**Background**

We build tether winches and ground power units and sell them to makers of fire and rescue vehicles, who fit them in equipment lockers. Their crews need light over an accident site for hours, without raising a mast. We want a tethered lighting quadcopter that flies from our ground unit.

**Goals**

- At least 14,000 lm in all, aimed by hand at least 40° each way from straight down.
- Hover for hours with the lamps lit, on days of up to 35 °C.
- If ground power fails, hover for 3 minutes more with the lamps lit, so that the pilot can land.
- Come out of the locker ready to fly without tools, and be completely off when carried.
- The operator can stop all rotors from the ground, even with one signal wire broken.
- A vehicle workshop can change an arm or a motor with hand tools and no soldering.

**Constraints**

- With rotors turning: within 1.3 m square. Packed: within 500 × 750 × 280 mm.
- Mass without tether: 7.5 kg at most.
- Supply: floating 400 V DC, 2 kW, through a two-pole locking M16 connector. The ground unit switches it and watches its insulation.
- The hanging tether weighs 0.6 kg. Its snap hook needs an eye with an 18 mm opening. The aircraft must hold height against a pull of 60 N there.
- Rain protection IP43.
- 150 aircraft a year, with a parts cost of €6,000 or less each, without the ground unit.

# The design

**What the tether asks of the rotors**

I expect 7.0 kg for the aircraft. With 0.6 kg of tether it weighs 75 N, or 19 N a rotor in hover. The hard case is the 60 N pull: 69 N + 60 N = 129 N. At the 7.5 kg limit it is 134 N. Each rotor is therefore designed for 34 N, 136 N in all.

Large, slow rotors save power. Four of 558 mm need 105 W each in ideal hover, 420 W together. At 50% overall efficiency that is 840 W, and the lamps add about 154 W. With 400 mm rotors the total is about 1,330 W, and a backup pack with 53 Wh usable lasts under 3 minutes. The site limit would allow 629 mm, but torque grows with diameter: at 7.5 kg and against the 60 N pull such a rotor needs 1.1 N m, more than my motor's rating of 1.0 N m.

At 558 mm the propeller takes 1.0 N m at 4,150 rpm for 34 N, so hover needs about 0.55 N m and the 60 N pull 0.95 N m. The brief sets no time limit on the pull, so the motor has to give that continuously. A direct-drive 6007 outrunner, with a 7 mm stator, gives only 0.6 N m. I take a 6012: its 12 mm stator gives 0.6 × 12 / 7 = 1.03 N m, rated as 1.0 N m, for about 80 g more a motor. The speed controllers' current limit is set to hold it to 1.0 N m. At 160 rpm/V and 48 V it could idle at 7,680 rpm, well over the 4,800 rpm limit. Its 6 mm shaft runs in two 696 bearings. There is no reducer.

**A frame that packs beside its own body**

The rotors stand 600 mm apart both ways, which leaves 42 mm between tips. An X frame, with arms hinged at the corners of a 222 × 116 mm body, needs arms of about 307 mm. Folded along the body they cross, so one pair would need hinges at another height.

I choose an H: one carbon cross tube through the body, with a junction at each end for two arms and a leg. Each junction lifts 68 N at 264 mm from its saddle's middle, about 18 N m. In a 25 × 23 mm tube that gives 46 MPa at the saddle's dowel hole. Even three times that at the hole's edge is modest for roll-wrapped carbon, which takes several hundred. The cable window is in the tube's front side, where bending strains it least.

Folding up would stand the arms over 400 mm high, and folding down would drive them into the ground. They fold inward by 65°. At 90° opposite motors would overlap; at 65° they clear each other by 5.5 mm, and the pods that carry them by about 4.5 mm. The blades fold back along the arms.

**Upright hinges, so the latch carries little**

Thrust puts 34 N × 279 mm = 9.5 N m on each hinge. On a level hinge pin, a latch 18 mm away would hold 530 N. On an upright pin the lugs carry that moment, as about 650 N on bushes 14.7 mm apart. The latch sees only motor torque: 1 N m / 18 mm = 56 N.

Each arm has its own sprung bolt with an 8° wedge. The 13 N spring holds 13 / tan 8° = 93 N even without friction, and the wedge takes up play. A finger presses the bolt down 2.5 mm to release it. A button standing low in its guard ring, or proud of it, shows an arm that is not locked.

Disc springs press the knuckle on a friction washer with 4 × 325 N = 1,300 N, so an arm stays where it is put. Bolts, strikes and pins are hardened 420 stainless; junctions and arm sockets are milled 6061.

**Light from under the arms**

One large lamp under the body would have the tether in its beam, and 140 W of LEDs to cool in one place. Four bars, one under each arm, sit in the rotors' downwash. Each takes 27 V × 1.3 A = 35 W, spread over 18 LEDs on a finned extrusion 232 mm long. The bars turn 45° each way on two clamps, held by wave washers. The flight controller reads the draw on the bus and dims the lamps as it nears 1.9 kW, if need be until they are out, so that a hard pull on the tether comes before light.

**Heat out, rain out**

An isolated converter turns 400 V into the 48 V bus. At 2 kW and 96% it loses about 83 W. A fan blowing through an open body would cool it, but would carry rain over the electronics. I use a closed duct: front fan, upward turn, 21 sink fins, rear slots. Rain drops out at the turn and drains through the floor. I estimate 4.5 L/s and 0.49 K/W, so 83 W heats the converter by 41 K, to 76 °C on a 35 °C day. A small second fan airs the dry part of the body.

**Losing power, and stopping on purpose**

A 12S pack of 44.4 V × 1.5 Ah = 67 Wh floats on the bus and takes over without a break. With 80% usable and 994 W drawn, it gives 3.2 minutes. With 1.4 Ah it would give 3.0, and nothing to spare. It also takes the rotors' braking energy.

The pack's plug, under the floor, is the arming plug. Pulled, it leaves the bus off, with or without the tether. A hand transmitter opens two relays in a stop receiver. Each has its own monitored loop to the bus switch, so one broken loop leaves the other working.

**What 150 a year pays for**

The cost aim rules out most moulds. A mould for the hood at, say, €20,000 would add €133 to each aircraft in the first year. The hood, duct, battery bay and antenna housings are therefore printed in ASA. Decks are laser-cut 5052 sheet, and the floor is folded for stiffness. Joints are milled 6061, with straight bores and saw slits. Heat sink and lamp housings are sawn from finned extrusions. Carbon tubes arrive cut, and drilled where they need it.

Moulds go to the blades, 1,200 a year with twisted surfaces, and to the foam feet. The blades are PA6-GF30. At 4,800 rpm a 28 g blade pulls 0.028 kg × 0.123 m × (503 rad/s)² = 870 N on its pivot, between two 7075 hub plates.

The motors come as frameless kits of stator and magnet ring; their bases, bells and shafts are machined. Bearings, speed controllers, converter, changeover module, pack, fans, avionics and connectors are bought.

**Cables, assembly and repair**

The 400 V lead runs from the floor socket straight to the converter and touches nothing else. Drive and lamp leads run inside the cross tube. Inline plugs sit 40 mm inside each end, held by a foam bung, so an arm comes off without opening the body. Loose turns give slack for the folds. The motor's leads lie in an open gate of its base and pass the pod with their plug on, so a motor is changed without solder.

The floor is filled first: board, receivers and saddles. Then come the cross tube with its leads, the upper deck, converter, sink and duct. Antennas and finished sides slide on from the ends. The battery bay goes in from below, and the hood comes down last on four screws. Blades are fitted after a test run.

**Check against the brief**

- Light, 14,000 lm: to be tested; I estimate 16,000 lm.
- Aim, 40°: met, 45° each way.
- Hours of hover at 35 °C: to be tested; hover torque is 0.55 of 1.0 N m and the converter is estimated at 76 °C at 2 kW. The lamp drivers dim from 60 °C; their temperature has to be worked out.
- 3 minutes without ground power: to be tested; 3.2 minutes calculated. At 35 °C, with 11 W of electronics, it is 3.1, so an ageing pack needs more capacity.
- Ready without tools, off when carried: met, by finger latches and the pulled pack plug.
- Remote stop with one broken wire: provided by two channels, to be tested.
- Arm and motor changed without solder: met, with plugs and screws.
- 1.3 m square: met, 1.16 m.
- Packed size: met, 424 × 648 × 232 mm, plus about 5 mm a side for the lamp leads.
- 7.5 kg: 7.0 kg estimated; to be weighed.
- 400 V supply and M16 connector: met in hover, at about 1.0 kW. At full thrust the shafts take 4 × 435 W = 1.74 kW; with motor losses that is about 2.05 kW, over the converter's 1.92 kW even with the lamps out, so the pack must help in bursts.
- Tether eye: met, 20 mm opening.
- 60 N pull: 136 N against 129 N calculated; thrust to be tested. Downwash on the lamps and a reserve for steering still have to come off it. It takes 0.95 N m a motor, against a continuous 1.0 N m scaled from a shorter stator, so its heat at 35 °C must be measured. At 50% efficiency the pull takes 1.91 kW, and the converter makes 1.92 kW from the supply's 2 kW, so the lamps go almost out while it lasts. At 35 °C the thinner air leaves some 40 W to the pack, which can give that for about an hour, but after a few minutes no longer holds 3 minutes of backup. For this the converter's output still has to be limited to 38.5 A: at its full 40 A it would draw 2.08 kW from the supply. The longer stators should waste less than I count here; the draw has to be measured at the final weight. Unless it is 40 W lower, the rotors must improve, or the buyer be asked how long the pull lasts.
- IP43: missed as drawn. A 1 mm wire must stay out, but the pods' drains are 1.5 mm and the motors' bells are open. The drains need mesh, and the buyer must say whether sealed windings will do; rain is still to be tested.
- €6,000: not costed; quotes have to be added up before release. Printed covers, stock tubes and extrusions serve it.

Some weak spots stay open. The duct is bedded on the sink in silicone, so changing a converter means resealing it. The leg clamps are thin and need a torque driver set to 0.35 N m; their grip has to be tested. Each latch needs a picked shim, so spare arms must come with a set.

design.py (build123d, millimetres) builds the pieces and their assembly, and ends with product, the parts list, where each made piece names the folder of its shop programs. Its other words: bodies: what moves as one, the first standing still; joins: how the copies of a body hold; joints: a tree, each at 0 in the pose drawn; stops: copies that meet at the end of a range; springs: their two ends; cables: drawn only; order: each copy with the way it comes from, and how far; show: about six seconds of the product at work; yearly: how many are made in a year; spec: the ratings, loads, sizes and flows of such a product; drives: what moves each axis; tools: tool points with their payload; balances: it walks, flies, swims or balances. Part 1 of 4:

FILE: design.py
"""Tethered lighting quadcopter: H frame, four folding arms, four tilting light bars."""
import math
from collections import namedtuple

from build123d import *


X, Y, Z = (1, 0, 0), (0, 1, 0), (0, 0, 1)
NX, NY, NZ = (-1, 0, 0), (0, -1, 0), (0, 0, -1)
FOOT = (Align.CENTER, Align.CENTER, Align.MIN)
BOTH = (-1, 1)
PITCH = {2.5: 0.45, 3: 0.5, 4: 0.7}
CLEAR = {2.5: 2.9, 3: 3.4, 4: 4.5, 6: 6.6}
LEAD = 0.4  # lead-in of bores
SUNK_D = 6.8  # countersink for ISO 10642 M3
CLINCH_D = 4.2  # hole of an M3 self-clinching nut
SLIT = 1.2  # saw cut of the pinch clamps
EAR = 5.5  # half the width of a pinch ear
BLEND = 3.2  # between an ear and its ring
RELIEF, CORE_D = 1.3, 3  # behind a turned M4 thread
DOWEL_D, DOWEL_L, DOWEL_SUNK = 2.5, 6, 0.3  # ISO 2338; a pin clocks and locks each round joint between the box and a rotor
DOWEL_SEAT, DOWEL_SLIP = DOWEL_D - 0.02, DOWEL_D + 0.05
DOWEL_SLOT = 3.8  # where a shoulder or another pin places a tube, its hole is this long


def corners(x, y, at=(0, 0)):
    return [(at[0] + i * x, at[1] + j * y) for i in BOTH for j in BOTH]


def ring_of(radius, count, start=0):
    return [(radius * math.cos(a), radius * math.sin(a)) for a in (math.radians(start + 360 * k / count) for k in range(count))]


# Frame
SPAN = 300  # rotor axes from the middle, along x and along y
ARM_Z = 130  # tube axes over the ground
TUBE_D, TUBE_BORE = 25, 23  # roll-wrapped carbon tube
BOND_D = TUBE_D + 0.1  # sockets that are bonded on it
CLAMP_PLAY = 0.15  # an open clamp takes a tube that is 0.1 over its size
SEAT_D = TUBE_D + CLAMP_PLAY
CROSS_L, CROSS_WINDOW = 548, (36, 13)  # one spar; the cables enter at its front side, where bending strains it least
BUNG_DEEP, BUNG_T, SQUEEZE = 40, 3, 1  # a finger's length inside the tube's end; bungs and cowl filter are cut this much larger than their seats
BUNG_AT = CROSS_L / 2 - BUNG_DEEP - BUNG_T
HARNESS_D, SIGNAL_D, LEAD_D = 5, 2.2, 3  # a drive's supply, its throttle and CAN lines, and a lamp's lead
HARNESS_WAY, SIGNAL_WAY, LEAD_WAY = (3.5, 3.1), (4.1, -5.6), (9.1, 0.5)  # their x and z in the bung
SKID_D, SKID_BORE, SKID_L, SKID_Z = 16, 14, 420, 14
FOAM_D, FOAM_L, FOAM_AT, FOAM_BEADS = 28, 78, 133, 4
POST_FROM, POST_L = 30, 75

# Box
BOX_X, BOX_Y, BOX_LOW, BOX_TOP = 111, 58, 96, 192
BOX_CORNER, BOX_EDGE, BOX_WALL = 12, 5, 2.4
FRONT_WALL = 6  # carries grille and filter
BOX_PLAY = 0.3
BOX_SCREWS = corners(101, 47)
GRILLE_Z, GRILLE_Y, GRILLE_H, GRILLE_RIM, GRILLE_T, FRAME_T = 144, 46, 43, 6, 0.8, 2
GRILLE_PITCH, GRILLE_GAP, GRILLE_GRID = 5.6, (3.8, 4.2), (14, 13)
GRILLE_SCREWS = [(i * (GRILLE_Y - GRILLE_RIM / 2), j * (GRILLE_H - GRILLE_RIM / 2)) for i in (-1, 0, 1) for j in (-1, 0, 1) if i or j]
INLET_D, FILTER_T, FILTER_SEAT, FILTER_LEDGE = 72, 5, 4.8, 1.5
GRID_D, GRID_CELLS, GRID_PITCH, GRID_WEB = 66, 6, 11.4, 1.2  # behind the filter, from the grille's sheet
COWL_X, COWL_L, COWL_OUT, COWL_LOW, COWL_EAVE = -76, 32, 8, 103, 109  # rain cowl over the side vent
COWL_W, COWL_GAP, COWL_WAY = 18, 5, (110.5, 114.5)  # its opening, and the raised way through the wall
OUTLET_W, OUTLET_PITCH, OUTLET_SLOTS, OUTLET_Z, SCREEN = 12.7, 14.3, 4, (162, 184), (61, 27)  # of the air duct, in the rear wall
Grommet = namedtuple("Grommet", "hole bore panel flange lip")
COAX_GROMMET, FAN_GROMMET = Grommet(5, 2, 1.5, 8, 1.5), Grommet(8, 3, 1.5, 11, 1.5)  # their holes pass an MMCX and a JST PH plug
AERIAL_AT = (-38, 132)  # y and z on the rear wall
COLLAR_D, COLLAR_END = 38, 87.8
COLLAR_IN, COLLAR_LAP, COLLAR_TOP = 51, 4, 187  # its plate laps behind the slot of the shell
COVER_X, COVER_L, COVER_W, COVER_H, WAIST, WAIST_H, COVER_WALL = 72.5, 73, 70, 21, 3, 9, 2
COVER_PEGS, PEG_D, HATCH = corners(28.5, 27), 5.5, (49, 60)
BAY_X, BAY_L, BAY_W, BAY_H, BAY_WALL, BAY_EAR = 78, 53, 84, 36, 2, 3
BAY_ROOM, LINER_T, LINER_H = (BAY_L - 2 * BAY_WALL, BAY_W - 2 * BAY_WALL), 1.2, 29  # the liner keeps the pack off the edge of the deck
BAY_SCREWS = corners(9, 46.5, (BAY_X + 2, 0))
BATTERY_Z, PACK_WAY, PACK_LEAD_D = BOX_LOW - BAY_H + BAY_WALL, (10, 18), 3.5
PACK_WAY_AT = (BAY_X - BAY_L / 2, -8, BATTERY_Z + PACK_WAY[0] / 2)  # at the foot of the bay's front wall; it passes the pack's XT60

# Inside the box
DECK_T, DECK_BEND, FLANGE_X, FLANGE_TOP = 2, 2, 96, 110  # the floor's flanges lift its first mode far above the rotors' 51 to 69 Hz
DECK_TOP, DECK_X, DECK_Y = BOX_LOW + DECK_T, BOX_X - BOX_WALL - BOX_PLAY, BOX_Y - BOX_WALL - BOX_PLAY
DECK_FLAT = DECK_Y - DECK_T - DECK_BEND
UPPER_Z, UPPER_FROM, UPPER_TO, UPPER_Y, UPPER_NOSE = 148, -60, 95, COLLAR_IN - BOX_PLAY, 30
UPPER_NOTCH_X, UPPER_NOTCH_Y = (26, 52), 31  # for the looms on the left, and the leads of pack and stop on the right
SADDLE_X, SADDLE_W, SADDLE_GAP = 22, 30, 0.3
SADDLE_AT, SADDLE_HOLES = COLLAR_IN - SADDLE_W / 2, corners(17.5, 9)
SADDLE_WINDOW, SADDLE_WINDOW_Z = (24, 10), -22
SADDLE_SCREWS = [(x, s * SADDLE_AT + y) for s in BOTH for x, y in SADDLE_HOLES]
PILLARS = [(58, s * 46) for s in BOTH]
BOARD_AT, BOARD_L, BOARD_W, BOARD_T, BOARD_LIFT = (-46.5, 16), 47, 70, 1.6, 6
BOARD_HOLES = corners(19.5, 29)
BOARD_SCREWS = [(BOARD_AT[0] + x, BOARD_AT[1] + y) for x, y in BOARD_HOLES]
BOARD_TOP = DECK_TOP + BOARD_LIFT + BOARD_T
SUPPLY_PLUG, AVIONICS_PLUG, THROTTLE_PLUG, RADIO_PLUG, FAN_PLUGS = (5.5, 23.5), (19.8, 1), (19.8, -14), (11, -29.5), [(-10, 31), (3, -29.5)]
MOTOR_PLUGS, LAMP_PLUGS, SIGNAL_PLUGS = ([(x, y) for y in (-20, -13, 1, -6)] for x in (-13.5, 0.5, 11))
XT60, XT30, MR30, SIGNAL_PAIR = (15.6, 8.2, 24), (10.2, 5.2, 18), (13.5, 5.5, 12), (6.5, 4, 14)  # mated pairs
XT60_PLUG, INPUT_PLUG, NOSE, CONTACT_GRIP = (*XT60[:2], 16), (10, 10, 14), 7, 0.06  # what stands out of a socket, and what goes in; the 400 V plug passes the tether socket's nut
XT60_PITCH, XT60_PIN, XT30_PITCH, XT30_PIN, MR30_PITCH = 7.2, 4.5, 5, 2.7, 3.5
TETHER_AT, TETHER_BACK, EYE_X = (-58, -34), 21, -8  # the 400 V socket has a corner of its own
ARMING_AT, ARMING_FLANGE, ARMING_BACK, ARMING_HOLES = (44.5, 34.5), (12, 28, 4.5), 14, [(0, -11), (0, 11)]  # the pack is plugged in from outside, under the floor
BRICK_X, BRICK, BRICK_FEET, PAD_T = -1.5, (117, 61, 13), 2, 0.5
BRICK_HOLES = corners(53, 25)
BRICK_SCREWS = [(BRICK_X + x, y) for x, y in BRICK_HOLES]
BRICK_Z = UPPER_Z + DECK_T + BRICK_FEET
HEADER_X, HEADER, OUTPUT_X = -20, 11, 50.5  # on the converter's left side, from its middle: the 400 V header and its size, and the output's leads
CHANGEOVER_AT, CHANGEOVER, FEED_X = (79, 22), (28, 56, 10), 5  # the converter's plug goes into its left end
SINK_L, SINK_Y, SINK_BASE, SINK_FIN, SINK_H, SINK_PITCH, SINK_FINS = BRICK[0], 47.5, 3, 1, 22, 3.6, 11
SINK_Z, SINK_SCREWS = BRICK_Z + BRICK[2] + PAD_T, corners(45, 45)
Fan = namedtuple("Fan", "side deep pitch hole flange duct hub struts strut")
INLET_FAN, OUTLET_FAN = Fan(80, 25, 71.5, 4.3, 4, 76.4, 35, 4, 3), Fan(40, 10, 32, 3.5, 5, 37.4, 21, 3, 2)
DUCT_Y, DUCT_WALL, DUCT_EAR, DUCT_SEAM, DUCT_PLATE, DUCT_SILL = 40.6, 1.6, 2.5, 0.2, 3, 163
DUCT_TOP, DUCT_FOOT = BOX_TOP - BOX_WALL - BOX_PLAY, SINK_Z + SINK_BASE
SEAL_W, SEAL_T, SEAL_GAP, SEAL_LEAD = 3, 2, 1.4, 1.2  # foam at both ends of the duct, squeezed 30% as the shell's chamfers slide over it
DUCT_MOUTH, DUCT_END, DUCT_OUT = FRONT_WALL - BOX_X + SEAL_GAP, BOX_X - BOX_WALL - SEAL_GAP, DUCT_Y + DUCT_WALL
FAN_BACK, FAN_WAY, FAN_PEG, FAN_LEAD = DUCT_MOUTH + INLET_FAN.deep, 76, 4, (-89.5, 169)  # its lead's x and z
TRAP_X, TRAP_Y, TRAP_LOW, TRAP_DRAIN = -74.2, 13, 102, (8, 1.8)  # behind the fan the air turns up and the rain runs down
TRAY_Z, KERB_Z = DECK_TOP + BOX_PLAY + DUCT_WALL, GRILLE_Z - INLET_FAN.side / 2 - BOX_PLAY
SPOUTS, SPOUT_D, SPOUT_BORE, SPOUT_END, HOOD = [(-99, s * 25) for s in BOTH], 8, 5, 92, (11, 10, 2)  # the tray drains through the floor; hoods stop a wire
TUNNEL_X, TUNNEL_Y = 72, -18  # from there on the duct leaves room for the looms
OUTLET_Y = (TUNNEL_Y + DUCT_Y) / 2
INLET_SEAL = ((-DUCT_OUT, DUCT_OUT), (KERB_Z - SEAL_W, DUCT_TOP))  # their outsides, in y and z
OUTLET_SEAL = ((TUNNEL_Y - DUCT_WALL, DUCT_OUT), (DUCT_SILL - SEAL_W, OUTLET_Z[1] + SEAL_W))
VENT_X, VENT_HOLE, MESH_T = 27, 36, 0.3  # the outlet fan airs the dry bay through the floor, from the cowl and a like hole under the power board
UNIT, UNIT_HOLES = (14, 28, 36), [(0, -9), (0, 9)]
RADIO_AT, RECEIVER_AT, STOP_RECEIVER_AT = UNITS = (30, -36), (44.5, -36), (30, 36)
BATTERY, BATTERY_PAD, BATTERY_CUSHION = (43, 77, 83), (26, 8, 4), (4, 60, 45)  # the cushions let the pack swell by 3
CONTROLLER, CONTROLLER_Y, CONTROLLER_PLUG, DAMPER_D, DAMPER_H, DAMPERS = (44, 44, 12), 6, (22, 3, 5), 10, 4, corners(15, 15)
FAN_SCREWS = [(FAN_BACK + DUCT_PLATE, i * INLET_FAN.pitch / 2, GRILLE_Z + j * INLET_FAN.pitch / 2) for i, j in ((-1, -1), (1, -1), (1, 1))]  # no driver reaches the fourth corner, which has a peg

# Antennas
ANTENNA_Y, ANTENNA_Z = 100, 184  # the radome's rim
RING_R, RING_W, RING_PAD, RING_PAD_Z, RING_REACH = 16, 24, 9, 20, 24.5
RING_SCREWS = [(-20.5, s * 6) for s in BOTH]
MAST_D, MAST_H, MAST_BORE, MAST_FLOOR = 16, 27, 10, 3.5
DISH_D, DISH_T, STEM_W, STEM_H, STEM_IN, STEM_OUT, STEM_EAR = 61, 3, 24, 19, 39, 22, 5
STEM_FLANGE, FLANGE_SCREWS = ANTENNA_Y - BOX_Y, corners(15.5, 5, (0, -12))  # against the box; x and z
STEM_SCREWS = [(-17, -10), (-17, -17.5)]  # y and z
NUT_POCKET = 2.4
COAX_Y, COAX_W, COAX_Z = 15, 5, ANTENNA_Z - 7.5
RADOME_D, RADOME_SKIRT, RADOME_WAIST, RADOME_TOP, RADOME_H, RADOME_WALL = 58, 12, 55, 52, 48, 1.8
RADOME_SCREWS = ring_of(23.5, 4, 45)
ELEMENT_SCREWS = [(s * 15.5, 0) for s in BOTH]

# Junction: origin where the tube axes meet, +y toward the box
BLOCK_X, BLOCK_OUT, BLOCK_Z = 14, 18, 17
HINGE, PIN_D, LUG_R, KNUCKLE_Z, BUSH_D, BUSH_FLANGE = (21, 18), 5, 5.5, 9.5, 7, 1
PIN_SHOULDER, PIN_HEAD, PIN_PLAY = KNUCKLE_Z + BUSH_FLANGE, 7, 0.04
LUG_Z = (-PIN_SHOULDER, PIN_SHOULDER + 0.2)
# The pin's head draws the knuckle down on a friction washer: two packs of four disc springs give 1300 N, and so 2.2 N m against the arm's own 1.6
# All discs ride on the plain shank. The end screw is tightened on the pin's end, and a shim, picked in steps of 0.05, sets them at three quarters of their 0.5 mm
FRICTION_D, SEAT_T, DISC, DISC_CONE, DISCS, HINGE_SHIM, PIN_THREAD = 11, 0.5, (10, 5.2, 0.5), 0.06, 4, 0.2, 8
PACK_H = DISCS * DISC[2] + DISC_CONE
PACKS_MEET = -BLOCK_Z - SEAT_T - PACK_H
PIN_END = PACKS_MEET - PACK_H - HINGE_SHIM
BLOCK_IN = HINGE[1] + LUG_R
FOLD, PARK = 65, 15  # the arms fold in with their blades parked a little outboard
SLEEVE_D, NECK_END, NECK_EAR, NECK_BLEND, NECK_SCREW = 30, 66, 22, 6.2, 18.5
NECK_DEEP = NECK_END - SPAN + CROSS_L / 2
NECK_KEY, KEY_THREAD, KEY_DOG = 40, 3.75, 1.25  # a dog point stands in a slot of the tube, and comes out to free the junction
NECK_SCREWS, SAW_D, SAW_END = (43, 52, 61), 40, 35  # under the neck; the slit opens the seat up to its shoulder
WELL, WELL_R, WELL_FLOOR, PORT_D, WAY_D = (25.4, 21), 4.2, -13, 26, 16
PORT_BAYS = [(-1.7, 8.8, 11.5), (10, 0, 12)]  # y, z and size, where strike and harness swing through
SLOT_W, SLOT_Z = 10, (-6, 13)  # for the lamp leads
FACE_HOLES, FACE_HOLE_DEEP = corners(7, 10.5, (0, 0.5)), 3  # M2.5, round the slot; x and z
DRAIN_D = CLEAR[3]  # rain that comes in there runs down the leg and out of the tee's slit
BOSS_D, BOSS_Z, LEG_SCREWS = 27, -22, [(0, s * 6) for s in BOTH]
PLATE_T, PLATE_SCREWS = 2, corners(10.5, 14.8)
PILOT_Z, GUARD_D, GUARD_BORE, BUTTON_D, BUTTON_TOP = BLOCK_Z - 1.5, 22, 18.5, 18, 22

# Latch: each arm has a bolt of its own, whose head is half of the button
# Its 8 degree wedge draws the strike in and takes up play. With no friction at all, its 13 N spring holds 93 N there; the motor's peak torque pulls with 56 N.
LATCH_TRAVEL, TAKE_UP, WEDGE, RAMP, BOLT_PLAY, BOLT_R = 2.5, 0.8, 8, 27, 0.1, 2
BOLT_W, BOLT_BACK, BOLT_SPINE, BOLT_OUT, DIVIDER = 12, 0.2, 4.3, 12.5, 1
BUTTON_Z, JAW_Z, TOOTH_Z, TOOTH_LAND = 16.5, (-1.5, 1.5), 6, 0.6
BOLT_TAIL, BOLT_END = 7.5, BOSS_Z + LATCH_TRAVEL  # head and tail are guided 32 apart, the tail in a PTFE-lined bush
SPRING_SEAT, SPRING_D, SPRING_WIRE, SPRING_COILS, SPRING_FREE = WELL_FLOOR + BUSH_FLANGE, 7.2, 0.8, 5, 15.3
STRIKE_Z, STRIKE_HOOK, STRIKE_LAND, STRIKE_TIP, STRIKE_THREAD = 9, 4.7, 0.5, 9.2, 7
STRIKE_COLLAR, STRIKE_COLLAR_H, STRIKE_NECK, STRIKE_HEAD = 6, 0.8, 4, 9
STRIKE_BACK = STRIKE_HOOK - (STRIKE_HEAD - STRIKE_COLLAR) / 2 * math.tan(math.radians(WEDGE))
SHIM_T = 0.2  # picked from 0.1 to 0.4 for each arm, until the shut button stands level with its guard

# Legs: their pinch screws are tightened to 0.35 N m, the skid screws to 0.6 N m
LEG_D, LEG_H, LEG_SCREW, LEG_REACH, LEG_SCREW_Z = 31, 22, 20, 24, 8
LEG_CUT = 3  # a cross cut under the roof goes this far past the axis, and frees the ring to close on the post
TEE_D, TEE_LOW, TEE_TOP, TEE_EAR_H, TEE_SCREW, TEE_REACH, TEE_CROSS_Z, TEE_SEAT = 28, 3, 56, 10, 16, 22.5, 26, 10
TEE_SAW_D, TEE_SAW_X = 25, -17  # the saw of the front slit stops level with the post's foot, and leaves the ring above it whole
TEE_SPOT_D = 6  # seats of the two screw heads

# Arm: origin at the junction, +x toward the motor
SOCKET_END, TAIL_D, TAIL_END, TUBE_FROM, TUBE_L = 46, 28, 72, 22, 232
TAIL_FIT = TAIL_D - 0.05  # the lamp clamps slide on
KNUCKLE_END, HEEL, SOCKET_DOWEL = 30, 3.5, 36
CABLE_WAY, CABLE_BORE, CABLE_Y = 14, 12, 5  # the bushes pass an XT30 plug; the socket's lies inboard of the latch
CLAMP_AT, CLAMP_L, RIB_T, RIB_R, BAND_R = (50, 222), 22, 4.7, 18.5, 16
CLAMP_Y, CLAMP_SEAT, CLAMP_SLIT, CLAMP_SCREW = 22.5, -3, -6.5, 19.2

# Pod: origin on the tube's axis, under the rotor
POD_BACK, POD_TIP, POD_Y, POD_LOW, POD_TOP, POD_WALL, POD_R = -43, 29, 21, -9, 10, 2.5, 2
POD_SLEEVE_D, POD_SHOULDER, POD_END = 31, -55, CLAMP_AT[1] - SPAN
POD_BORE_END, POD_DOWEL = TUBE_FROM + TUBE_L - SPAN, -50.5  # the dowel is underneath
PLINTH, PLINTH_TOP, PLINTH_ROOF = 18, 22, 3
POD_MID = (POD_BACK + POD_TIP) / 2
LID_T, LID_SCREWS = 1.5, corners(32, 17, (POD_MID, 0))
ESC, ESC_PLUG, ESC_SIGNAL = (50, 26, 10), 9, (9, 4, 6)  # how far its supply plug stands out, and its signal plug
ESC_Z, PHASE_PLUG, POD_DRAIN = POD_LOW + PAD_T, (-8, -10), (-32, 1.5)  # x and y; x and size
PHASE_X, PHASE_SLOT, PHASE_R = -11.9, (7, 15), 2.1  # it passes the motor's MR30 plug
PHASE_D, PHASE_PITCH, PHASE_OFF = 2.3, 3.6, -0.7  # three leads of 18 AWG, in glass braid where they pass the motor's base

# Motor: origin on the plinth
BASE_D, BASE_H, BASE_SCREWS = 42, 10, ring_of(15, 4, 45)
WINDOW_W, WINDOW_H, WINDOW_IN, VENT, VENT_R = 11, 7, 9.5, (10, 5), 13.7
LEAD_GATE = 5  # one vent is open to the rim, so that the leads are laid in with their plug on
STATOR_D, STATOR_BORE, STATOR_Z, STATOR_H, SLOTS, POLES = 60, 20, 14.5, 12, 24, 28
BEARING_D, BEARING_W, SHAFT_D, BEARING_TOP, LIP_D, RACE_D = 15, 5, 6, 27, 13, 8.4  # 696
BEARING_SEAT, SPACER_L = BEARING_D - 0.015, BEARING_TOP - 2 * BEARING_W  # N7
BELL_D, BELL_BORE, RING_LOW, RING_TOP, BELL_LOW, BELL_RIM, BELL_TOP, BELL_HUB = 68, 65, 11.5, 31, 29.5, 33.3, 34.5, 13
SEAM = 0.4  # the groove between bell and magnet ring
SPOKES, SPOKE_W, SPOKE_IN, SPOKE_OUT = 6, 6, 16, 29.5
PILOT_D, PILOT_H, HUB_SCREWS = 9, 2, ring_of(9, 4)  # a key reaches two through the upper plate's slot and two beside it
END_WASHER = (9, 3.2, 0.8)  # of the shaft, and of the hinge pins

# Propeller
PIVOT, HUB_R, HUB_MIDDLE, LOWER_T, UPPER_T, UPPER_WAIST, UPPER_SLOT = 25, 8.5, 14, 4.5, 3.5, 6.5, (26, 5)
ROOT_T, WASHER_T, PIVOT_D, NOTCH_R, NOTCH_H, DOWEL_R = 6.5, 0.5, 6, 6.5, 2.5, 7.9
HUB_EDGE = 0.6
HUB_GAP = ROOT_T + 3 * WASHER_T
LOWER_TOP = BELL_TOP + LOWER_T
ROOT_Z = LOWER_TOP + WASHER_T + ROOT_T / 2
SWING = 90
FLUTES, FLUTE_W, FLUTE_END, NECK_WALL = [(0, -4.6), (4.4, 0), (0, 4.6)], 1.3, 46, 3.8  # where each begins; they core the neck from below, along its fibres
FLUTE_FROM, FLUTE_RAMP = 2.2, 35  # their floors run out beside the pivot, so that they end in no notch
# Blade rows: x from the pivot, leading edge y and z, trailing edge y and z, thickness, thickness of the trailing edge, camber
# The neck leaves the root at its full depth and width, and thins with the bending moment
# The mould fills no trailing edge under 0.8
BLADE = [(2, 8.2, 0, -8.2, 0, 7.1, 7, 0), (10, 8.2, 0, -8.2, 0, 6.8, 6.6, 0), (18, 8.7, 0.3, -9.2, -0.5, 6, 4.6, 0), (28, 10.2, 0.8, -12.4, -3, 5.3, 2.4, 0.2),
         (39, 12, 1.5, -19, -7.5, 4.7, 1.3, 0.7), (51, 13.5, 1.9, -28, -12.3, 4.2, 0.9, 1.3), (64, 14, 2, -34, -15, 3.8, 0.8, 1.7), (78, 13.8, 1.9, -34, -14.4, 3.6, 0.8, 1.8),
         (95, 13, 1.6, -31.5, -12, 3.4, 0.8, 1.7), (115, 12, 1.2, -28.5, -9.5, 3.2, 0.8, 1.6), (138, 10.8, 0.8, -25.5, -7.3, 2.9, 0.8, 1.4), (162, 9.5, 0.3, -22.5, -5.6, 2.6, 0.8, 1.2),
         (186, 8.2, -0.2, -19.5, -4.5, 2.3, 0.8, 1), (207, 7, -0.6, -17, -4, 2.1, 0.8, 0.8), (224, 6, -1, -15.3, -3.7, 1.9, 0.8, 0.7), (236, 5.2, -1, -14.3, -3.3, 1.8, 0.8, 0.6),
         (244, 4, -0.3, -13.8, -2.2, 1.6, 0.8, 0.5), (250, 1.8, 1.2, -13.4, -0.3, 1.4, 0.8, 0.3), (254, -2, 2.6, -13, 1.6, 1.3, 0.8, 0.1)]
AIRFOIL = [(0.03, 0.45, 0.6), (0.12, 0.82, 0.95), (0.3, 1, 1), (0.55, 0.84, 1), (0.8, 0.44, 1), (1, 0, 1)]  # behind the round nose: along the chord, shares of the swell and of the edge

# Lamp: origin on its tilt axis, x as on the arm
TILT, TILT_Z, TILT_D = 45, -24, 4
LAMP_X, LAMP_L, LAMP_W, FIN_TOP, LAMP_TOP, LAMP_LOW = 143, 232, 36, -5, -12, -22
FINS, FIN_T, FIN_BACK = (7.6, 10.5), 1.2, 9
ROOM, ROOM_TOP, ROOM_R, LENS, LENS_T = (209, 19.6), -14.5, 3.2, (228, 33.6), 2
LENS_Y, LENS_SEAT = 13, LAMP_LOW + LENS_T
GASKET_W, GASKET_T, GASKET_SEAT = 2, 2, LENS_SEAT + 1.3  # the foam is squeezed 35%, inside the screws
LENS_BOLTS = corners(110.5, LENS_Y, (LAMP_X, 0))
LENS_SCREWS = [(LAMP_X + k * 55, s * 14) for k in (-1, 0, 1) for s in BOTH]
LED_BOARD, LED_PITCH, LED_COLUMNS, LED_Y = (204, 19), 22, 9, 6
RAIL_SCREWS, LAMP_WAY, LAMP_WAY_D = [(LAMP_X + s * 50, -2) for s in BOTH], (LAMP_X + 36, 0), 7
RAIL_FROM, RAIL_TO = CLAMP_AT[0] + CLAMP_L + WASHER_T, CLAMP_AT[1] + CLAMP_L - RIB_T - WASHER_T
RAIL_W, RAIL_FOOT, RAIL_TOP, RAIL_BOX, RAIL_LUG, RAIL_LUG_TOP = 13, -7, 3, (88, 202), 7, 4
KNOB_X, KNOB_D, KNOB_TOP = 145, 8, 10
RAIL_LOW = LAMP_TOP + PAD_T  # on its gasket
DRIVER_ROOM, DRIVER_ROOF, DRIVER_X, DRIVER, GROOVE_Y, GROOVE_W = (113, 188), RAIL_TOP - 1.5, 160, (46, 8, 9), 3.2, 3.4
DRIVER_Z, LED_LEAD_D, LED_LEAD_PITCH = DRIVER_ROOF - DRIVER[2], 1.6, 2.4
POTTED_FROM = Vector(DRIVER_ROOM[0], GROOVE_Y, RAIL_LOW + GROOVE_W / 2)
POTTED_RUN = Vector(DRIVER_X - DRIVER[0] / 2, 1.5, DRIVER_Z + 2.5) - POTTED_FROM  # the lead, from the groove to the driver
LAMP_PLUG_X, LAMP_PLUG = 51, (20, 7, 6)  # between the fins

Arm = namedtuple("Arm", "name side heading clockwise angle tilt")
ARMS = [Arm("front left", 0, 180, True, 116, 15), Arm("rear left", 0, 0, False, 46, 5), Arm("front right", 1, 180, False, 60, 20), Arm("rear right", 1, 0, True, 134, 15)]


def toward(at, way):
    """A place whose z points along way."""
    return Location(Plane(at, z_dir=way))


def rod(at, way, d, length, mode=Mode.ADD):
    with Locations(toward(at, way)):
        Cylinder(d / 2, length, align=FOOT, mode=mode)


def block(xs, ys, zs, mode=Mode.ADD):
    with Locations((sum(xs) / 2, sum(ys) / 2, sum(zs) / 2)):
        Box(*(abs(p[1] - p[0]) for p in (xs, ys, zs)), mode=mode)


def hole(at, way, d, depth, lead=0):
    rod(at, way, d, depth, Mode.SUBTRACT)
    if lead:
        with Locations(toward(at, way)):
            Cone(d / 2 + lead, d / 2, lead, align=FOOT, mode=Mode.SUBTRACT)


def tapped(at, way, d, depth):
    """A blind thread, with its core hole three pitches deeper."""
    hole(at, way, d, depth)
    hole(at, way, d - PITCH[d], depth + 3 * PITCH[d])


def sunk(at, way, depth):
    hole(at, way, CLEAR[3], depth, (SUNK_D - CLEAR[3]) / 2)


def grommet_seat(at, way, grommet, wall):
    """A hole, in a wall that is thinned to the grommet's groove from the side where way enters."""
    hole(at, way, grommet.flange + 2, wall - grommet.panel)
    hole(at, way, grommet.hole, wall)


def pad(length, width, radius, at=(0, 0), z=0):
    with BuildSketch(Plane.XY.offset(z)) as sketch:
        with Locations(at):
            RectangleRounded(length, width, radius)
    return sketch.sketch


def keyhole(plane, radius, reach, blend=BLEND):
    """A ring's outline with a pinch ear along the plane's x."""
    with BuildSketch(plane) as sketch:
        Circle(radius)
        Rectangle(reach, 2 * EAR, align=(Align.MIN, Align.CENTER))
        fillet([v for v in sketch.vertices() if 0 < v.X < radius], blend)
        fillet(sketch.vertices().group_by(Axis.X)[-1], 1.5)
    return sketch.sketch


def keyed(plane, size):
    """The outline of a plug, with the two cut corners that key it."""
    with BuildSketch(plane) as sketch:
        Rectangle(*size[:2])
        chamfer(sketch.vertices().group_by(Axis.X)[0], 0.3 * size[1])
    return sketch.sketch


def nose(plane, plug, mode=Mode.ADD):
    """What a plug puts into its socket, along the plane's z; its sprung contacts grip there."""
    grip = CONTACT_GRIP if mode == Mode.ADD else 0
    extrude(keyed(plane, [size - 2 + grip for size in plug[:2]]), NOSE, mode=mode)


def pin_slot(at, way, length, depth):
    """A pin's hole in a tube, drawn out along length."""
    with BuildSketch(Plane(at, length, way)) as slot:
        SlotOverall(DOWEL_SLOT, DOWEL_SLIP)
    extrude(slot.sketch, depth, mode=Mode.SUBTRACT)


def half_section(points):
    """The section of a turned piece, as radius and height."""
    with BuildSketch(Plane.XZ) as sketch:
        with BuildLine():
            Polyline(*points, close=True)
        make_face()
    return sketch.sketch


# ---------------------------------------------------------------- box

def make_box_shell():
    inner_x, inner_y, roof = BOX_X - BOX_WALL, BOX_Y - BOX_WALL, BOX_TOP - BOX_WALL
    with BuildPart() as room:
        extrude(pad(2 * inner_x, 2 * inner_y, BOX_CORNER - BOX_WALL, z=BOX_LOW), roof - BOX_LOW)
        fillet(room.edges().group_by(Axis.Z)[-1], BOX_EDGE - BOX_WALL)
        for x, y in BOX_SCREWS:  # corner blocks for the inserts
            near, wall = y - math.copysign(4.5, y), math.copysign(BOX_Y, y)
            with BuildSketch(Plane.YZ.offset(x - math.copysign(4.5, x))):
                with BuildLine():
                    Polyline((near, DECK_TOP), (wall, DECK_TOP), (wall, DECK_TOP + 28), (near, DECK_TOP + 11), close=True)
                make_face()
            extrude(amount=15, dir=(math.copysign(1, x), 0, 0), mode=Mode.SUBTRACT)
    with BuildPart() as shell:
        extrude(pad(2 * BOX_X, 2 * BOX_Y, BOX_CORNER, z=BOX_LOW), BOX_TOP - BOX_LOW)
        fillet(shell.edges().group_by(Axis.Z)[-1], BOX_EDGE)
        add(room.part, mode=Mode.SUBTRACT)
        block((2 - BOX_X, FRONT_WALL - BOX_X), (-GRILLE_Y - 0.5, GRILLE_Y + 0.5), (DECK_TOP, roof + 0.5))
        for x, y in BOX_SCREWS:
            hole((x, y, DECK_TOP), Z, 4, 8)
        block((-COLLAR_D / 2 - BOX_PLAY, COLLAR_D / 2 + BOX_PLAY), (-BOX_Y, BOX_Y), (BOX_LOW, ANTENNA_Z + BOX_PLAY), Mode.SUBTRACT)  # the collars fill these slots
        hole((-BOX_X, 0, GRILLE_Z), X, INLET_D, FILTER_SEAT)
        hole((-BOX_X, 0, GRILLE_Z), X, INLET_D - 2 * FILTER_LEDGE, FRONT_WALL)
        for y, z in GRILLE_SCREWS:
            hole((-BOX_X, y, GRILLE_Z + z), X, 3.5, FRONT_WALL - 1)
        for z, out in ((COWL_LOW, COWL_OUT), (COWL_EAVE, COWL_OUT), (COWL_EAVE + COWL_OUT, 0)):
            with BuildSketch(Plane.XY.offset(z)):
                with Locations((COWL_X, 1 - BOX_Y)):
                    Trapezoid(COWL_L + 2 * (out - COWL_OUT + 1), out + 1, 45, align=(Align.CENTER, Align.MIN), rotation=180)
        loft(ruled=True)
        with BuildSketch(Plane.YZ.offset(COWL_X)):
            low, high = COWL_WAY
            Polygon((-BOX_Y - COWL_GAP, COWL_LOW), (-BOX_Y, COWL_LOW), (-BOX_Y, low), (-inner_y, low), (-inner_y, high), (-BOX_Y, high), (-BOX_Y - COWL_GAP, high - COWL_GAP), align=None)
        extrude(amount=COWL_W / 2, both=True, mode=Mode.SUBTRACT)
        with BuildSketch(Plane.YZ.offset(inner_x)):
            with Locations((OUTLET_Y, sum(OUTLET_Z) / 2)):
                with GridLocations(OUTLET_PITCH, 0, OUTLET_SLOTS, 1):
                    Rectangle(OUTLET_W, OUTLET_Z[1] - OUTLET_Z[0])
        extrude(amount=BOX_WALL, mode=Mode.SUBTRACT)
        with BuildSketch(Plane.YZ.offset(BOX_X)):
            with Locations((OUTLET_Y, sum(OUTLET_Z) / 2)):
                RectangleRounded(*SCREEN, 2)
        extrude(amount=-MESH_T, mode=Mode.SUBTRACT)
        with BuildSketch(Plane.XZ):  # lead-ins for the duct's gaskets
            for x, z, s in ((FRONT_WALL - BOX_X, DECK_TOP, -1), (inner_x, BOX_LOW, 1)):
                Polygon(*[(x, z), (x + s * SEAL_LEAD, z), (x, z + 2 * SEAL_LEAD)][::s], align=None)
        extrude(amount=DUCT_OUT + BOX_PLAY, both=True, mode=Mode.SUBTRACT)
        hole((BOX_X, *AERIAL_AT), NX, 6.5, BOX_WALL)
        extrude(pad(*HATCH, 3, (COVER_X, 0), roof), BOX_WALL, mode=Mode.SUBTRACT)  # the flight controller stands up through it
        for x, y in COVER_PEGS:
            hole((COVER_X + x, y, BOX_TOP), NZ, PEG_D + BOX_PLAY, BOX_WALL)
    return shell.part


def make_controller_cover():
    """Cemented on the roof all round."""
    length, width = COVER_L - 2 * WAIST, COVER_W - 2 * WAIST
    with BuildPart() as cover:
        extrude(pad(COVER_L, COVER_W, 2, z=WAIST_H), COVER_H - WAIST_H)
        chamfer(cover.edges().group_by(Axis.Z)[-1], 0.6)
        extrude(pad(length, width, 2), WAIST_H)
        extrude(pad(length - 2 * COVER_WALL, width - 2 * COVER_WALL, 1), COVER_H - COVER_WALL, mode=Mode.SUBTRACT)
        for x, y in COVER_PEGS:
            rod((x, y, 0), Z, 7, COVER_H - COVER_WALL)
            with Locations(toward((x, y, 0), NZ)):
                Cone(PEG_D / 2, PEG_D / 2 - LEAD, BOX_WALL - LEAD, align=FOOT)
    return cover.part


def make_battery_bay():
    with BuildPart() as bay:
        extrude(pad(BAY_L, BAY_W, 3), -BAY_H)
        chamfer(bay.edges().group_by(Axis.Z)[0], 1)
        extrude(pad(*(size + 2 * LINER_T for size in BAY_ROOM), 1 + LINER_T), LINER_H)
        chamfer(bay.edges().group_by(Axis.Z)[-1], LEAD)
        for x, y in BAY_SCREWS:
            extrude(pad(9, 11, 2, (x - BAY_X, y - math.copysign(1.5, y))), -BAY_EAR)
            hole((x - BAY_X, y, 0), NZ, CLEAR[3], BAY_EAR)
        extrude(pad(*BAY_ROOM, 1, z=BAY_WALL - BAY_H), BAY_H + LINER_H, mode=Mode.SUBTRACT)
        with BuildSketch(Plane.YZ.offset(-BAY_L / 2)):
            with Locations((PACK_WAY_AT[1], PACK_WAY_AT[2] - BOX_LOW)):
                RectangleRounded(*PACK_WAY[::-1], 2)
        extrude(amount=BAY_WALL, mode=Mode.SUBTRACT)
    return bay.part


def make_pack_bung():
    """Grips the pack's two leads, and shuts their way."""
    with BuildPart() as bung:  # a knife slits it from each hole to the rim
        with BuildSketch():
            RectangleRounded(*(size + SQUEEZE for size in PACK_WAY), 2 + SQUEEZE / 2)
            with GridLocations(0, XT60_PITCH, 1, 2):
                Circle(PACK_LEAD_D / 2, mode=Mode.SUBTRACT)
        extrude(amount=BAY_WALL)
    return bung.part


def make_tube_collar():
    """Lies on its inner face, which meets the saddle; y points up in the product."""
    plate, wall = DECK_Y + 0.1 - COLLAR_IN, BOX_Y - COLLAR_IN
    with BuildPart() as collar:
        Cylinder(COLLAR_D / 2, COLLAR_END - COLLAR_IN, align=FOOT)
        fillet(collar.edges().group_by(Axis.Z)[-1], 2)
        with BuildPart() as lap:
            block((-COLLAR_D / 2 - COLLAR_LAP, COLLAR_D / 2 + COLLAR_LAP), (FLANGE_TOP + BOX_PLAY - ARM_Z, COLLAR_TOP - ARM_Z), (0, plate))
            chamfer(lap.edges().group_by(Axis.Y)[-1].sort_by(Axis.Z)[-1], 1)
        block((-COLLAR_D / 2, COLLAR_D / 2), (BOX_LOW - ARM_Z, ANTENNA_Z - ARM_Z), (plate, wall))
        hole((0, 0, 0), Z, TUBE_D + BOX_PLAY, COLLAR_END, LEAD)
        grommet_seat((0, COAX_Z - ARM_Z, wall), NZ, COAX_GROMMET, wall)
        for x, z in FLANGE_SCREWS:
            hole((x, ANTENNA_Z - ARM_Z + z, 0), Z, 1.8, wall)
    return collar.part


def bung_seats(z=0):
    """The places of a side's two harness plugs and two signal plugs."""
    return [[Plane((s * x, y, z), long, Z) for s in BOTH] for (x, y), long in ((HARNESS_WAY, Y), (SIGNAL_WAY, X))]


def make_tube_bung():
    """Holds the arms' plugs and shuts the cross tube; the lamps' leads slide in it. y points up in the product."""
    with BuildPart() as bung:  # a knife slits it from each hole to the rim
        Cylinder((TUBE_BORE + SQUEEZE) / 2, BUNG_T, align=FOOT)
        for seats, size in zip(bung_seats(), (XT30, SIGNAL_PAIR)):
            for seat in seats:
                extrude(keyed(seat, size), BUNG_T, mode=Mode.SUBTRACT)
        for s in BOTH:
            hole((s * LEAD_WAY[0], LEAD_WAY[1], 0), Z, LEAD_D, BUNG_T)
    return bung.part


def make_filter_grid():
    """Lies on the ledge behind the foam, and keeps it off the fan."""
    with BuildSketch() as cells:
        with GridLocations(GRID_PITCH, GRID_PITCH, GRID_CELLS, GRID_CELLS):
            Rectangle(GRID_PITCH - GRID_WEB, GRID_PITCH - GRID_WEB)
        Circle(GRID_D / 2, mode=Mode.INTERSECT)
    with BuildPart() as grid:
        Cylinder(INLET_D / 2 - BOX_PLAY, GRILLE_T, align=FOOT)
        extrude(cells.sketch, GRILLE_T, mode=Mode.SUBTRACT)
    return grid.part


def make_grille():
    with BuildPart() as grille:
        with BuildSketch():
            RectangleRounded(2 * GRILLE_Y, 2 * GRILLE_H, 3)
            with GridLocations(GRILLE_PITCH, GRILLE_PITCH, *GRILLE_GRID):
                Rectangle(*GRILLE_GAP, mode=Mode.SUBTRACT)
            with Locations(*GRILLE_SCREWS):
                Circle(CLEAR[2.5] / 2, mode=Mode.SUBTRACT)
        extrude(amount=GRILLE_T)
    return grille.part


def make_grille_frame():
    with BuildPart() as frame:
        with BuildSketch():
            RectangleRounded(2 * GRILLE_Y, 2 * GRILLE_H, 3)
            RectangleRounded(2 * (GRILLE_Y - GRILLE_RIM), 2 * (GRILLE_H - GRILLE_RIM), 1, mode=Mode.SUBTRACT)
            with Locations(*GRILLE_SCREWS):
                Circle(2.7 / 2, mode=Mode.SUBTRACT)
        extrude(amount=FRAME_T)
    return frame.part


def make_floor_deck():
    with BuildPart() as deck:
        with BuildSketch():
            RectangleRounded(2 * DECK_X, 2 * DECK_Y, BOX_CORNER - BOX_X + DECK_X)
            Rectangle(2 * BOX_X, 2 * DECK_FLAT, mode=Mode.INTERSECT)
            with Locations((BAY_X, 0)):
                RectangleRounded(*(size + 2 * (LINER_T + BOX_PLAY) for size in BAY_ROOM), 2, mode=Mode.SUBTRACT)
            with Locations(ARMING_AT):
                RectangleRounded(XT60[1] + 2 * BOX_PLAY, XT60[0] + 2 * BOX_PLAY, 0.5, mode=Mode.SUBTRACT)
            units = [(at[0] + x, at[1] + y) for at in UNITS for x, y in UNIT_HOLES] + [(ARMING_AT[0] + x, ARMING_AT[1] + y) for x, y in ARMING_HOLES]
            fan = corners(OUTLET_FAN.pitch / 2, OUTLET_FAN.pitch / 2, (VENT_X, 0))
            for d, places in ((CLEAR[3], BOX_SCREWS + SADDLE_SCREWS + PILLARS + BOARD_SCREWS + fan), (CLEAR[2.5], units), (CLINCH_D, BAY_SCREWS), (16.2, [TETHER_AT]),
                              (CLEAR[6], [(EYE_X, 0)]), (VENT_HOLE, [(VENT_X, 0), BOARD_AT]), (SPOUT_D + 2 * BOX_PLAY, SPOUTS)):
                with Locations(*places):
                    Circle(d / 2, mode=Mode.SUBTRACT)
        extrude(amount=DECK_T)
        with BuildSketch(Plane.YZ):
            with Locations((DECK_FLAT, DECK_T + DECK_BEND)):
                Circle(DECK_T + DECK_BEND)
                Circle(DECK_BEND, mode=Mode.SUBTRACT)
                Rectangle(DECK_Y, DECK_Y, align=(Align.MIN, Align.MAX), mode=Mode.INTERSECT)
            with Locations((DECK_Y, DECK_T + DECK_BEND)):
                Rectangle(DECK_T, FLANGE_TOP - DECK_TOP - DECK_BEND, align=(Align.MAX, Align.MIN))
            mirror(about=Plane.YZ)
        extrude(amount=FLANGE_X, both=True)
    return deck.part


def make_upper_deck():
    with BuildPart() as deck:
        with BuildSketch():
            half = [(UPPER_FROM, UPPER_NOSE), (-SADDLE_X - 2, UPPER_NOSE), (-SADDLE_X - 2, UPPER_Y), (UPPER_TO, UPPER_Y)]
            Polygon(*[(x, -y) for x, y in half], *half[::-1], align=None)
            with Locations(*[(UPPER_NOTCH_X[0], s * (UPPER_NOTCH_Y + UPPER_Y / 2)) for s in BOTH]):
                Rectangle(UPPER_NOTCH_X[1] - UPPER_NOTCH_X[0], UPPER_Y, align=(Align.MIN, Align.CENTER), mode=Mode.SUBTRACT)
            fillet(vertices(), 3)
            for d, places in ((CLEAR[3], SADDLE_SCREWS + PILLARS), (CLINCH_D, BRICK_SCREWS)):
                with Locations(*places):
                    Circle(d / 2, mode=Mode.SUBTRACT)
        extrude(amount=DECK_T)
    return deck.part


def make_tube_saddle():
    """Origin on the tube's axis, which runs along y."""
    low = DECK_TOP - ARM_Z
    with BuildPart() as saddle:
        with BuildSketch(Plane.XZ):
            with Locations((0, low)):
                Rectangle(2 * SADDLE_X, -low - SADDLE_GAP, align=(Align.CENTER, Align.MIN))
            Circle(SEAT_D / 2, mode=Mode.SUBTRACT)
            with Locations((0, SADDLE_WINDOW_Z)):
                SlotOverall(*SADDLE_WINDOW, mode=Mode.SUBTRACT)
        extrude(amount=SADDLE_W / 2, both=True)
        for x, y in SADDLE_HOLES:
            tapped((x, y, -SADDLE_GAP), NZ, 3, 7)
            tapped((x, y, low), Z, 3, 7)
        hole((0, 0, 0), NZ, DOWEL_SEAT, -SADDLE_WINDOW_Z)
    return saddle.part


def make_tube_cap():
    with BuildPart() as cap:
        with BuildSketch(Plane.XZ):
            with Locations((0, SADDLE_GAP)):
                Rectangle(2 * SADDLE_X, UPPER_Z - ARM_Z - SADDLE_GAP, align=(Align.CENTER, Align.MIN))
            Circle(SEAT_D / 2, mode=Mode.SUBTRACT)
        extrude(amount=SADDLE_W / 2, both=True)
        for x, y in SADDLE_HOLES:
            hole((x, y, 0), Z, CLEAR[3], UPPER_Z - ARM_Z)
    return cap.part


def sink_outline():
    """The heat sink's section, as y and z; two fins are left out for the screws."""
    fins = [k * SINK_PITCH for k in range(-SINK_FINS, SINK_FINS + 1) if abs(abs(k * SINK_PITCH) - BRICK_HOLES[-1][1]) > SINK_PITCH / 2]
    comb = [p for y in fins for p in ((y - SINK_FIN / 2, SINK_BASE), (y - SINK_FIN / 2, SINK_H), (y + SINK_FIN / 2, SINK_H), (y + SINK_FIN / 2, SINK_BASE))]
    return [(-SINK_Y, 0), (-SINK_Y, SINK_BASE), *comb, (SINK_Y, SINK_BASE), (SINK_Y, 0)]


def make_heat_sink():
    with BuildPart() as sink:
        with BuildSketch(Plane.YZ):
            Polygon(*sink_outline()[::-1], align=None)
        extrude(amount=SINK_L / 2, both=True)
        for d, places in ((CLEAR[3], BRICK_HOLES), (2.5, SINK_SCREWS)):
            for x, y in places:
                hole((x, y, 0), Z, d, SINK_BASE)
    return sink.part

def air_way(grown):
    """The room of the cooling air, from the fan to the rear flange, grown by a wall; the heat sink is its floor."""
    start, front, back = FAN_BACK + DUCT_PLATE, BRICK_X - SINK_L / 2 - DUCT_SEAM - DUCT_WALL + grown, BRICK_X + SINK_L / 2 + DUCT_SEAM
    rear = DUCT_END - DUCT_PLATE + grown
    y, low, roof, slant = DUCT_Y + grown, TRAP_LOW - grown, DUCT_TOP - DUCT_WALL, grown * math.tan(math.radians(22.5))
    side = [(start, low), (TRAP_X + grown, low), (front, BRICK_Z), (front, DUCT_FOOT), (back, DUCT_FOOT), (back, DUCT_FOOT - grown), (rear, DUCT_SILL - grown),
            (rear, roof + grown), (start, roof + grown)]
    half = [(TRAP_Y + slant, low), (y, TRAP_LOW + DUCT_Y - TRAP_Y - slant), (y, BOX_TOP)]
    plan = [(start, -y), (back + grown, -y), (TUNNEL_X + grown, TUNNEL_Y - grown), (BOX_X, TUNNEL_Y - grown), (BOX_X, y), (start, y)]
    with BuildPart() as way:
        for plane, outline, mode in ((Plane.XZ, side, Mode.ADD), (Plane.YZ, half + [(-u, z) for u, z in half[::-1]], Mode.INTERSECT), (Plane.XY, plan, Mode.INTERSECT)):
            with BuildSketch(plane):
                Polygon(*dict.fromkeys(outline), align=None)
            extrude(amount=BOX_TOP, both=True, mode=mode)
    return way.part


def make_air_duct():
    """Leads all of the fan's air through the fins and out again, past no electronics, and drains the rain in it through the floor.
    Gaskets seal both ends on the shell; its seams on the sink, and the converter's screws in it, are bedded in silicone.
    About 4.5 L/s pass, for 0.49 K/W: at 2 kW and 35 C the converter reaches 76 C."""
    kerb, under = DUCT_MOUTH + DUCT_WALL, TRAY_Z - DUCT_WALL
    (left, right), (sill, _) = OUTLET_SEAL
    with BuildPart() as room:
        add(air_way(0))
        block((DUCT_END - DUCT_PLATE, DUCT_END), (left + SEAL_W, right - SEAL_W), (DUCT_SILL, OUTLET_Z[1]))
        block((BRICK_X + SINK_L / 2 + DUCT_PLATE, DUCT_END - DUCT_PLATE - 1), (OUTLET_Y - DUCT_WALL / 2, OUTLET_Y + DUCT_WALL / 2), (DUCT_SILL, DUCT_TOP), Mode.SUBTRACT)  # a vane props the roof under the flight controller
    with BuildPart() as duct:
        add(air_way(DUCT_WALL))
        block((DUCT_END - DUCT_PLATE, DUCT_END), (left, right), (sill, DUCT_TOP - DUCT_WALL))
        block((DUCT_MOUTH, FAN_BACK + DUCT_PLATE), (-DUCT_OUT, DUCT_OUT), (under, DUCT_TOP))
        block((kerb, FAN_BACK), (-DUCT_Y, DUCT_Y), (TRAY_Z, DUCT_TOP - DUCT_WALL), Mode.SUBTRACT)  # the fan's well, whose floor is a tray with two drains
        block((DUCT_MOUTH, kerb), (-DUCT_Y, DUCT_Y), (KERB_Z, 2 * GRILLE_Z - KERB_Z), Mode.SUBTRACT)
        for x, y in SPOUTS:
            rod((x, y, under), NZ, SPOUT_D, under - SPOUT_END)
            chamfer(duct.edges().group_by(Axis.Z)[0].sort_by_distance((x, y, SPOUT_END))[0], LEAD)
            hole((x, y, SPOUT_END), Z, SPOUT_BORE, TRAY_Z - SPOUT_END)
            for wall, mode in ((DUCT_WALL, Mode.ADD), (0, Mode.SUBTRACT)):
                block((kerb, kerb + HOOD[0]), (y - HOOD[1] / 2 - wall, y + HOOD[1] / 2 + wall), (TRAY_Z, TRAY_Z + HOOD[2] + wall), mode)
        for u, v in SINK_SCREWS:
            extrude(pad(9, 2 * (SINK_Y - abs(v)) + 2, 1, (BRICK_X + u, v - math.copysign(1, v)), DUCT_FOOT), DUCT_EAR)
            hole((BRICK_X + u, v, DUCT_FOOT), Z, CLEAR[2.5], DUCT_EAR)
        add(room.part, mode=Mode.SUBTRACT)
        hole((FAN_BACK, 0, GRILLE_Z), X, FAN_WAY, DUCT_PLATE)
        block((FAN_BACK, FAN_BACK + DUCT_PLATE), (-TRAP_DRAIN[0] / 2, TRAP_DRAIN[0] / 2), (TRAP_LOW, TRAP_LOW + TRAP_DRAIN[1]), Mode.SUBTRACT)
        for at in FAN_SCREWS:
            hole(at, NX, 5.3, DUCT_PLATE, 1.2)
        hole((DUCT_END, *FAN_SCREWS[-1][1:]), NX, 8.2, DUCT_PLATE)  # the upper fan screw goes in through the outlet
        with Locations(toward((FAN_BACK, -INLET_FAN.pitch / 2, GRILLE_Z + INLET_FAN.pitch / 2), NX)):
            Cone(FAN_PEG / 2, FAN_PEG / 2 - LEAD, INLET_FAN.flange, align=FOOT)
        grommet_seat((FAN_LEAD[0], DUCT_OUT, FAN_LEAD[1]), NY, FAN_GROMMET, DUCT_WALL)
    return duct.part


def make_duct_gasket(outside):
    """Its x and y are the product's y and z."""
    with BuildPart() as gasket:
        with BuildSketch():
            with Locations(tuple(sum(ends) / 2 for ends in outside)):
                for less, mode in ((0, Mode.ADD), (2 * SEAL_W, Mode.SUBTRACT)):
                    RectangleRounded(*(high - low - less for low, high in outside), 1, mode=mode)
        extrude(amount=SEAL_T)
    return gasket.part


def make_power_board():
    with BuildPart() as board:
        with BuildSketch():
            Rectangle(BOARD_L, BOARD_W)
            with Locations(*BOARD_HOLES):
                Circle(1.6, mode=Mode.SUBTRACT)
            with Locations(SUPPLY_PLUG), GridLocations(0, XT60_PITCH, 1, 2):
                Circle(XT60_PIN / 2, mode=Mode.SUBTRACT)
            with Locations(*MOTOR_PLUGS), GridLocations(XT30_PITCH, 0, 2, 1):
                Circle(XT30_PIN / 2, mode=Mode.SUBTRACT)
        extrude(amount=BOARD_T)
    return board.part


# ---------------------------------------------------------------- antennas

def make_antenna_clamp():
    """Origin on the cross tube's axis; the ear points to -x."""
    with BuildPart() as clamp:
        with BuildSketch(Plane.XZ) as outline:
            Circle(RING_R)
            Rectangle(RING_REACH, 2 * EAR, align=(Align.MAX, Align.CENTER))
            Rectangle(2 * RING_PAD, RING_PAD_Z, align=(Align.CENTER, Align.MIN))
            fillet([v for v in outline.vertices() if abs(math.hypot(v.X, v.Y) - RING_R) < 0.01 and abs(v.Y) > 1], BLEND + 1)
            fillet(outline.vertices().group_by(Axis.X)[0], 1.5)
        extrude(amount=RING_W / 2, both=True)
        for s in BOTH:
            hole((0, s * RING_W / 2, 0), (0, -s, 0), SEAT_D, RING_W, LEAD)
        block((-RING_REACH, 0), (-RING_W, RING_W), (-SLIT / 2, SLIT / 2), Mode.SUBTRACT)
        for x, y in RING_SCREWS:
            hole((x, y, 0), NZ, CLEAR[3], RING_R)
            hole((x, y, 0), Z, 3, RING_R)
        hole((0, 0, RING_PAD_Z), NZ, 4, RING_PAD_Z)
    return clamp.part


def make_antenna_post():
    with BuildPart() as post:
        Cylinder(MAST_D / 2, MAST_H, align=FOOT)
        chamfer(post.edges().group_by(Axis.Z)[-1], 0.5)
        hole((0, 0, MAST_H), NZ, MAST_BORE, MAST_H - MAST_FLOOR)
        hole((0, 0, 0), Z, CLEAR[4], MAST_FLOOR)
    return post.part


def make_antenna_base():
    """Origin in the middle of its top face; +y toward the box."""
    low, seat = -DISH_T - STEM_H, ARM_Z + RING_PAD_Z + MAST_H - ANTENNA_Z
    with BuildPart() as base:
        rod((0, 0, 0), NZ, DISH_D, DISH_T)
        with BuildSketch():
            half = [(STEM_W / 2, STEM_IN), (STEM_W / 2, -5), (STEM_EAR, -12), (STEM_EAR, -STEM_OUT)]
            Polygon(*half[::-1], *[(-x, y) for x, y in half], align=None)
        extrude(amount=low)
        with BuildSketch(Plane.XZ.offset(-STEM_IN)):
            RectangleRounded(COLLAR_D, -low, 2, align=(Align.CENTER, Align.MAX))
            with Locations(*FLANGE_SCREWS):
                Circle(2.5 / 2, mode=Mode.SUBTRACT)
        extrude(amount=STEM_IN - STEM_FLANGE)
        hole((0, 0, low), Z, MAST_D + 0.2, seat - low, LEAD)
        block((-SLIT / 2, SLIT / 2), (-STEM_OUT, 0), (low, -DISH_T), Mode.SUBTRACT)
        block((-COAX_W / 2, COAX_W / 2), (COAX_Y - COAX_W / 2, STEM_FLANGE), (low, -DISH_T), Mode.SUBTRACT)
        hole((0, COAX_Y, 0), NZ, COAX_W - 0.4, DISH_T)
        for y, z in STEM_SCREWS:
            hole((-STEM_EAR, y, z), X, CLEAR[3], 2 * STEM_EAR)
            with BuildSketch(Plane((-STEM_EAR, y, z), Y, X)):
                RegularPolygon(2.85, 6, major_radius=False)
            extrude(amount=NUT_POCKET, mode=Mode.SUBTRACT)
        for d, places in ((2.5, RADOME_SCREWS), (CLEAR[2.5], ELEMENT_SCREWS)):
            for x, y in places:
                hole((x, y, 0), NZ, d, DISH_T)
    return base.part


def make_radome():
    outside = [(RADOME_D / 2, 0), (RADOME_D / 2 - 0.2, RADOME_SKIRT), (RADOME_WAIST / 2, RADOME_SKIRT + 1.5), (RADOME_TOP / 2, RADOME_H - 1), (RADOME_TOP / 2 - 1, RADOME_H)]
    inside = [(RADOME_TOP / 2 - RADOME_WALL, RADOME_H - RADOME_WALL), (RADOME_WAIST / 2 - RADOME_WALL, RADOME_SKIRT + 0.7), (RADOME_D / 2 - 0.2 - RADOME_WALL, RADOME_SKIRT - 0.8), (RADOME_D / 2 - RADOME_WALL, 0)]
    with BuildPart() as radome:
        revolve(half_section([*outside, (0, RADOME_H), (0, RADOME_H - RADOME_WALL), *inside]), Axis.Z)
        for x, y in RADOME_SCREWS:  # lugs for the screws
            with BuildSketch(Plane((0, 0, 0), (x, y, 0), (y, -x, 0))):
                Polygon((20.3, 0), (27.7, 0), (27.7, 11), (26.3, 14), (26.3, 17), (20.3, 9), align=None)
            extrude(amount=3, both=True)
            hole((x, y, 0), Z, 1.8, 8)
    return radome.part


# ---------------------------------------------------------------- junction, latch and legs

def make_junction():
    with BuildPart() as junction:
        extrude(keyhole(Plane((0, BLOCK_IN, 0), NZ, Y), SLEEVE_D / 2, NECK_EAR, NECK_BLEND), NECK_END - BLOCK_IN)
        block((-BLOCK_X, BLOCK_X), (-BLOCK_OUT, BLOCK_IN), (-BLOCK_Z, BLOCK_Z))
        for s, z in zip(BOTH, LUG_Z):
            with BuildSketch(Plane.XY.offset(z)):
                with Locations((0, HINGE[1])):
                    SlotCenterToCenter(2 * HINGE[0], 2 * LUG_R)
            extrude(amount=s * BLOCK_Z - z)
        rod((0, 0, -BLOCK_Z), NZ, BOSS_D, -BOSS_Z - BLOCK_Z)
        hole((0, NECK_END, 0), NY, SEAT_D, NECK_DEEP, LEAD)
        hole((0, NECK_END, 0), NY, WAY_D, NECK_END)
        hole((0, NECK_KEY, 0), X, 4, SLEEVE_D)
        extrude(pad(*WELL, WELL_R, z=WELL_FLOOR), BLOCK_Z - WELL_FLOOR, mode=Mode.SUBTRACT)
        for y, z, d in ((0, 0, PORT_D), *PORT_BAYS):
            hole((-BLOCK_X, y, z), X, d, 2 * BLOCK_X)
        with BuildSketch(Plane.XZ):
            with Locations((0, sum(SLOT_Z) / 2)):
                SlotOverall(SLOT_Z[1] - SLOT_Z[0], SLOT_W, rotation=90)
        extrude(amount=BLOCK_OUT, mode=Mode.SUBTRACT)
        for s in BOTH:
            hole((s * HINGE[0], HINGE[1], BLOCK_Z), NZ, PIN_HEAD, BLOCK_Z, 0.3)
            hole((s * HINGE[0], HINGE[1], 0), NZ, PIN_D, BLOCK_Z)
            hole((s * BOLT_TAIL, 0, WELL_FLOOR), NZ, BUSH_D, WELL_FLOOR - BOSS_Z, 0.3)
        for x, z in FACE_HOLES:
            tapped((x, -BLOCK_OUT, z), Y, 2.5, FACE_HOLE_DEEP)
        for x, y in PLATE_SCREWS:
            tapped((x, y, BLOCK_Z), NZ, 2.5, 5)
        for x, y in LEG_SCREWS:
            hole((x, y, BOSS_Z), Z, 4, WELL_FLOOR - BOSS_Z + 2)
        hole((0, 0, BOSS_Z), Z, DRAIN_D, WELL_FLOOR - BOSS_Z)
        with BuildSketch(Plane.YZ):  # the saw runs out in the neck
            with Locations((NECK_END - 1, -TUBE_D / 2 + 2 - SAW_D / 2)):
                SlotCenterToCenter(2 * (NECK_END - 1 - SAW_END), SAW_D)
        extrude(amount=SLIT / 2, both=True, mode=Mode.SUBTRACT)
        for y in NECK_SCREWS:
            hole((EAR, y, -NECK_SCREW), X, 6, SLEEVE_D / 2)
            hole((0, y, -NECK_SCREW), X, CLEAR[3], EAR)
            hole((0, y, -NECK_SCREW), NX, 3, SLEEVE_D / 2)
    return junction.part
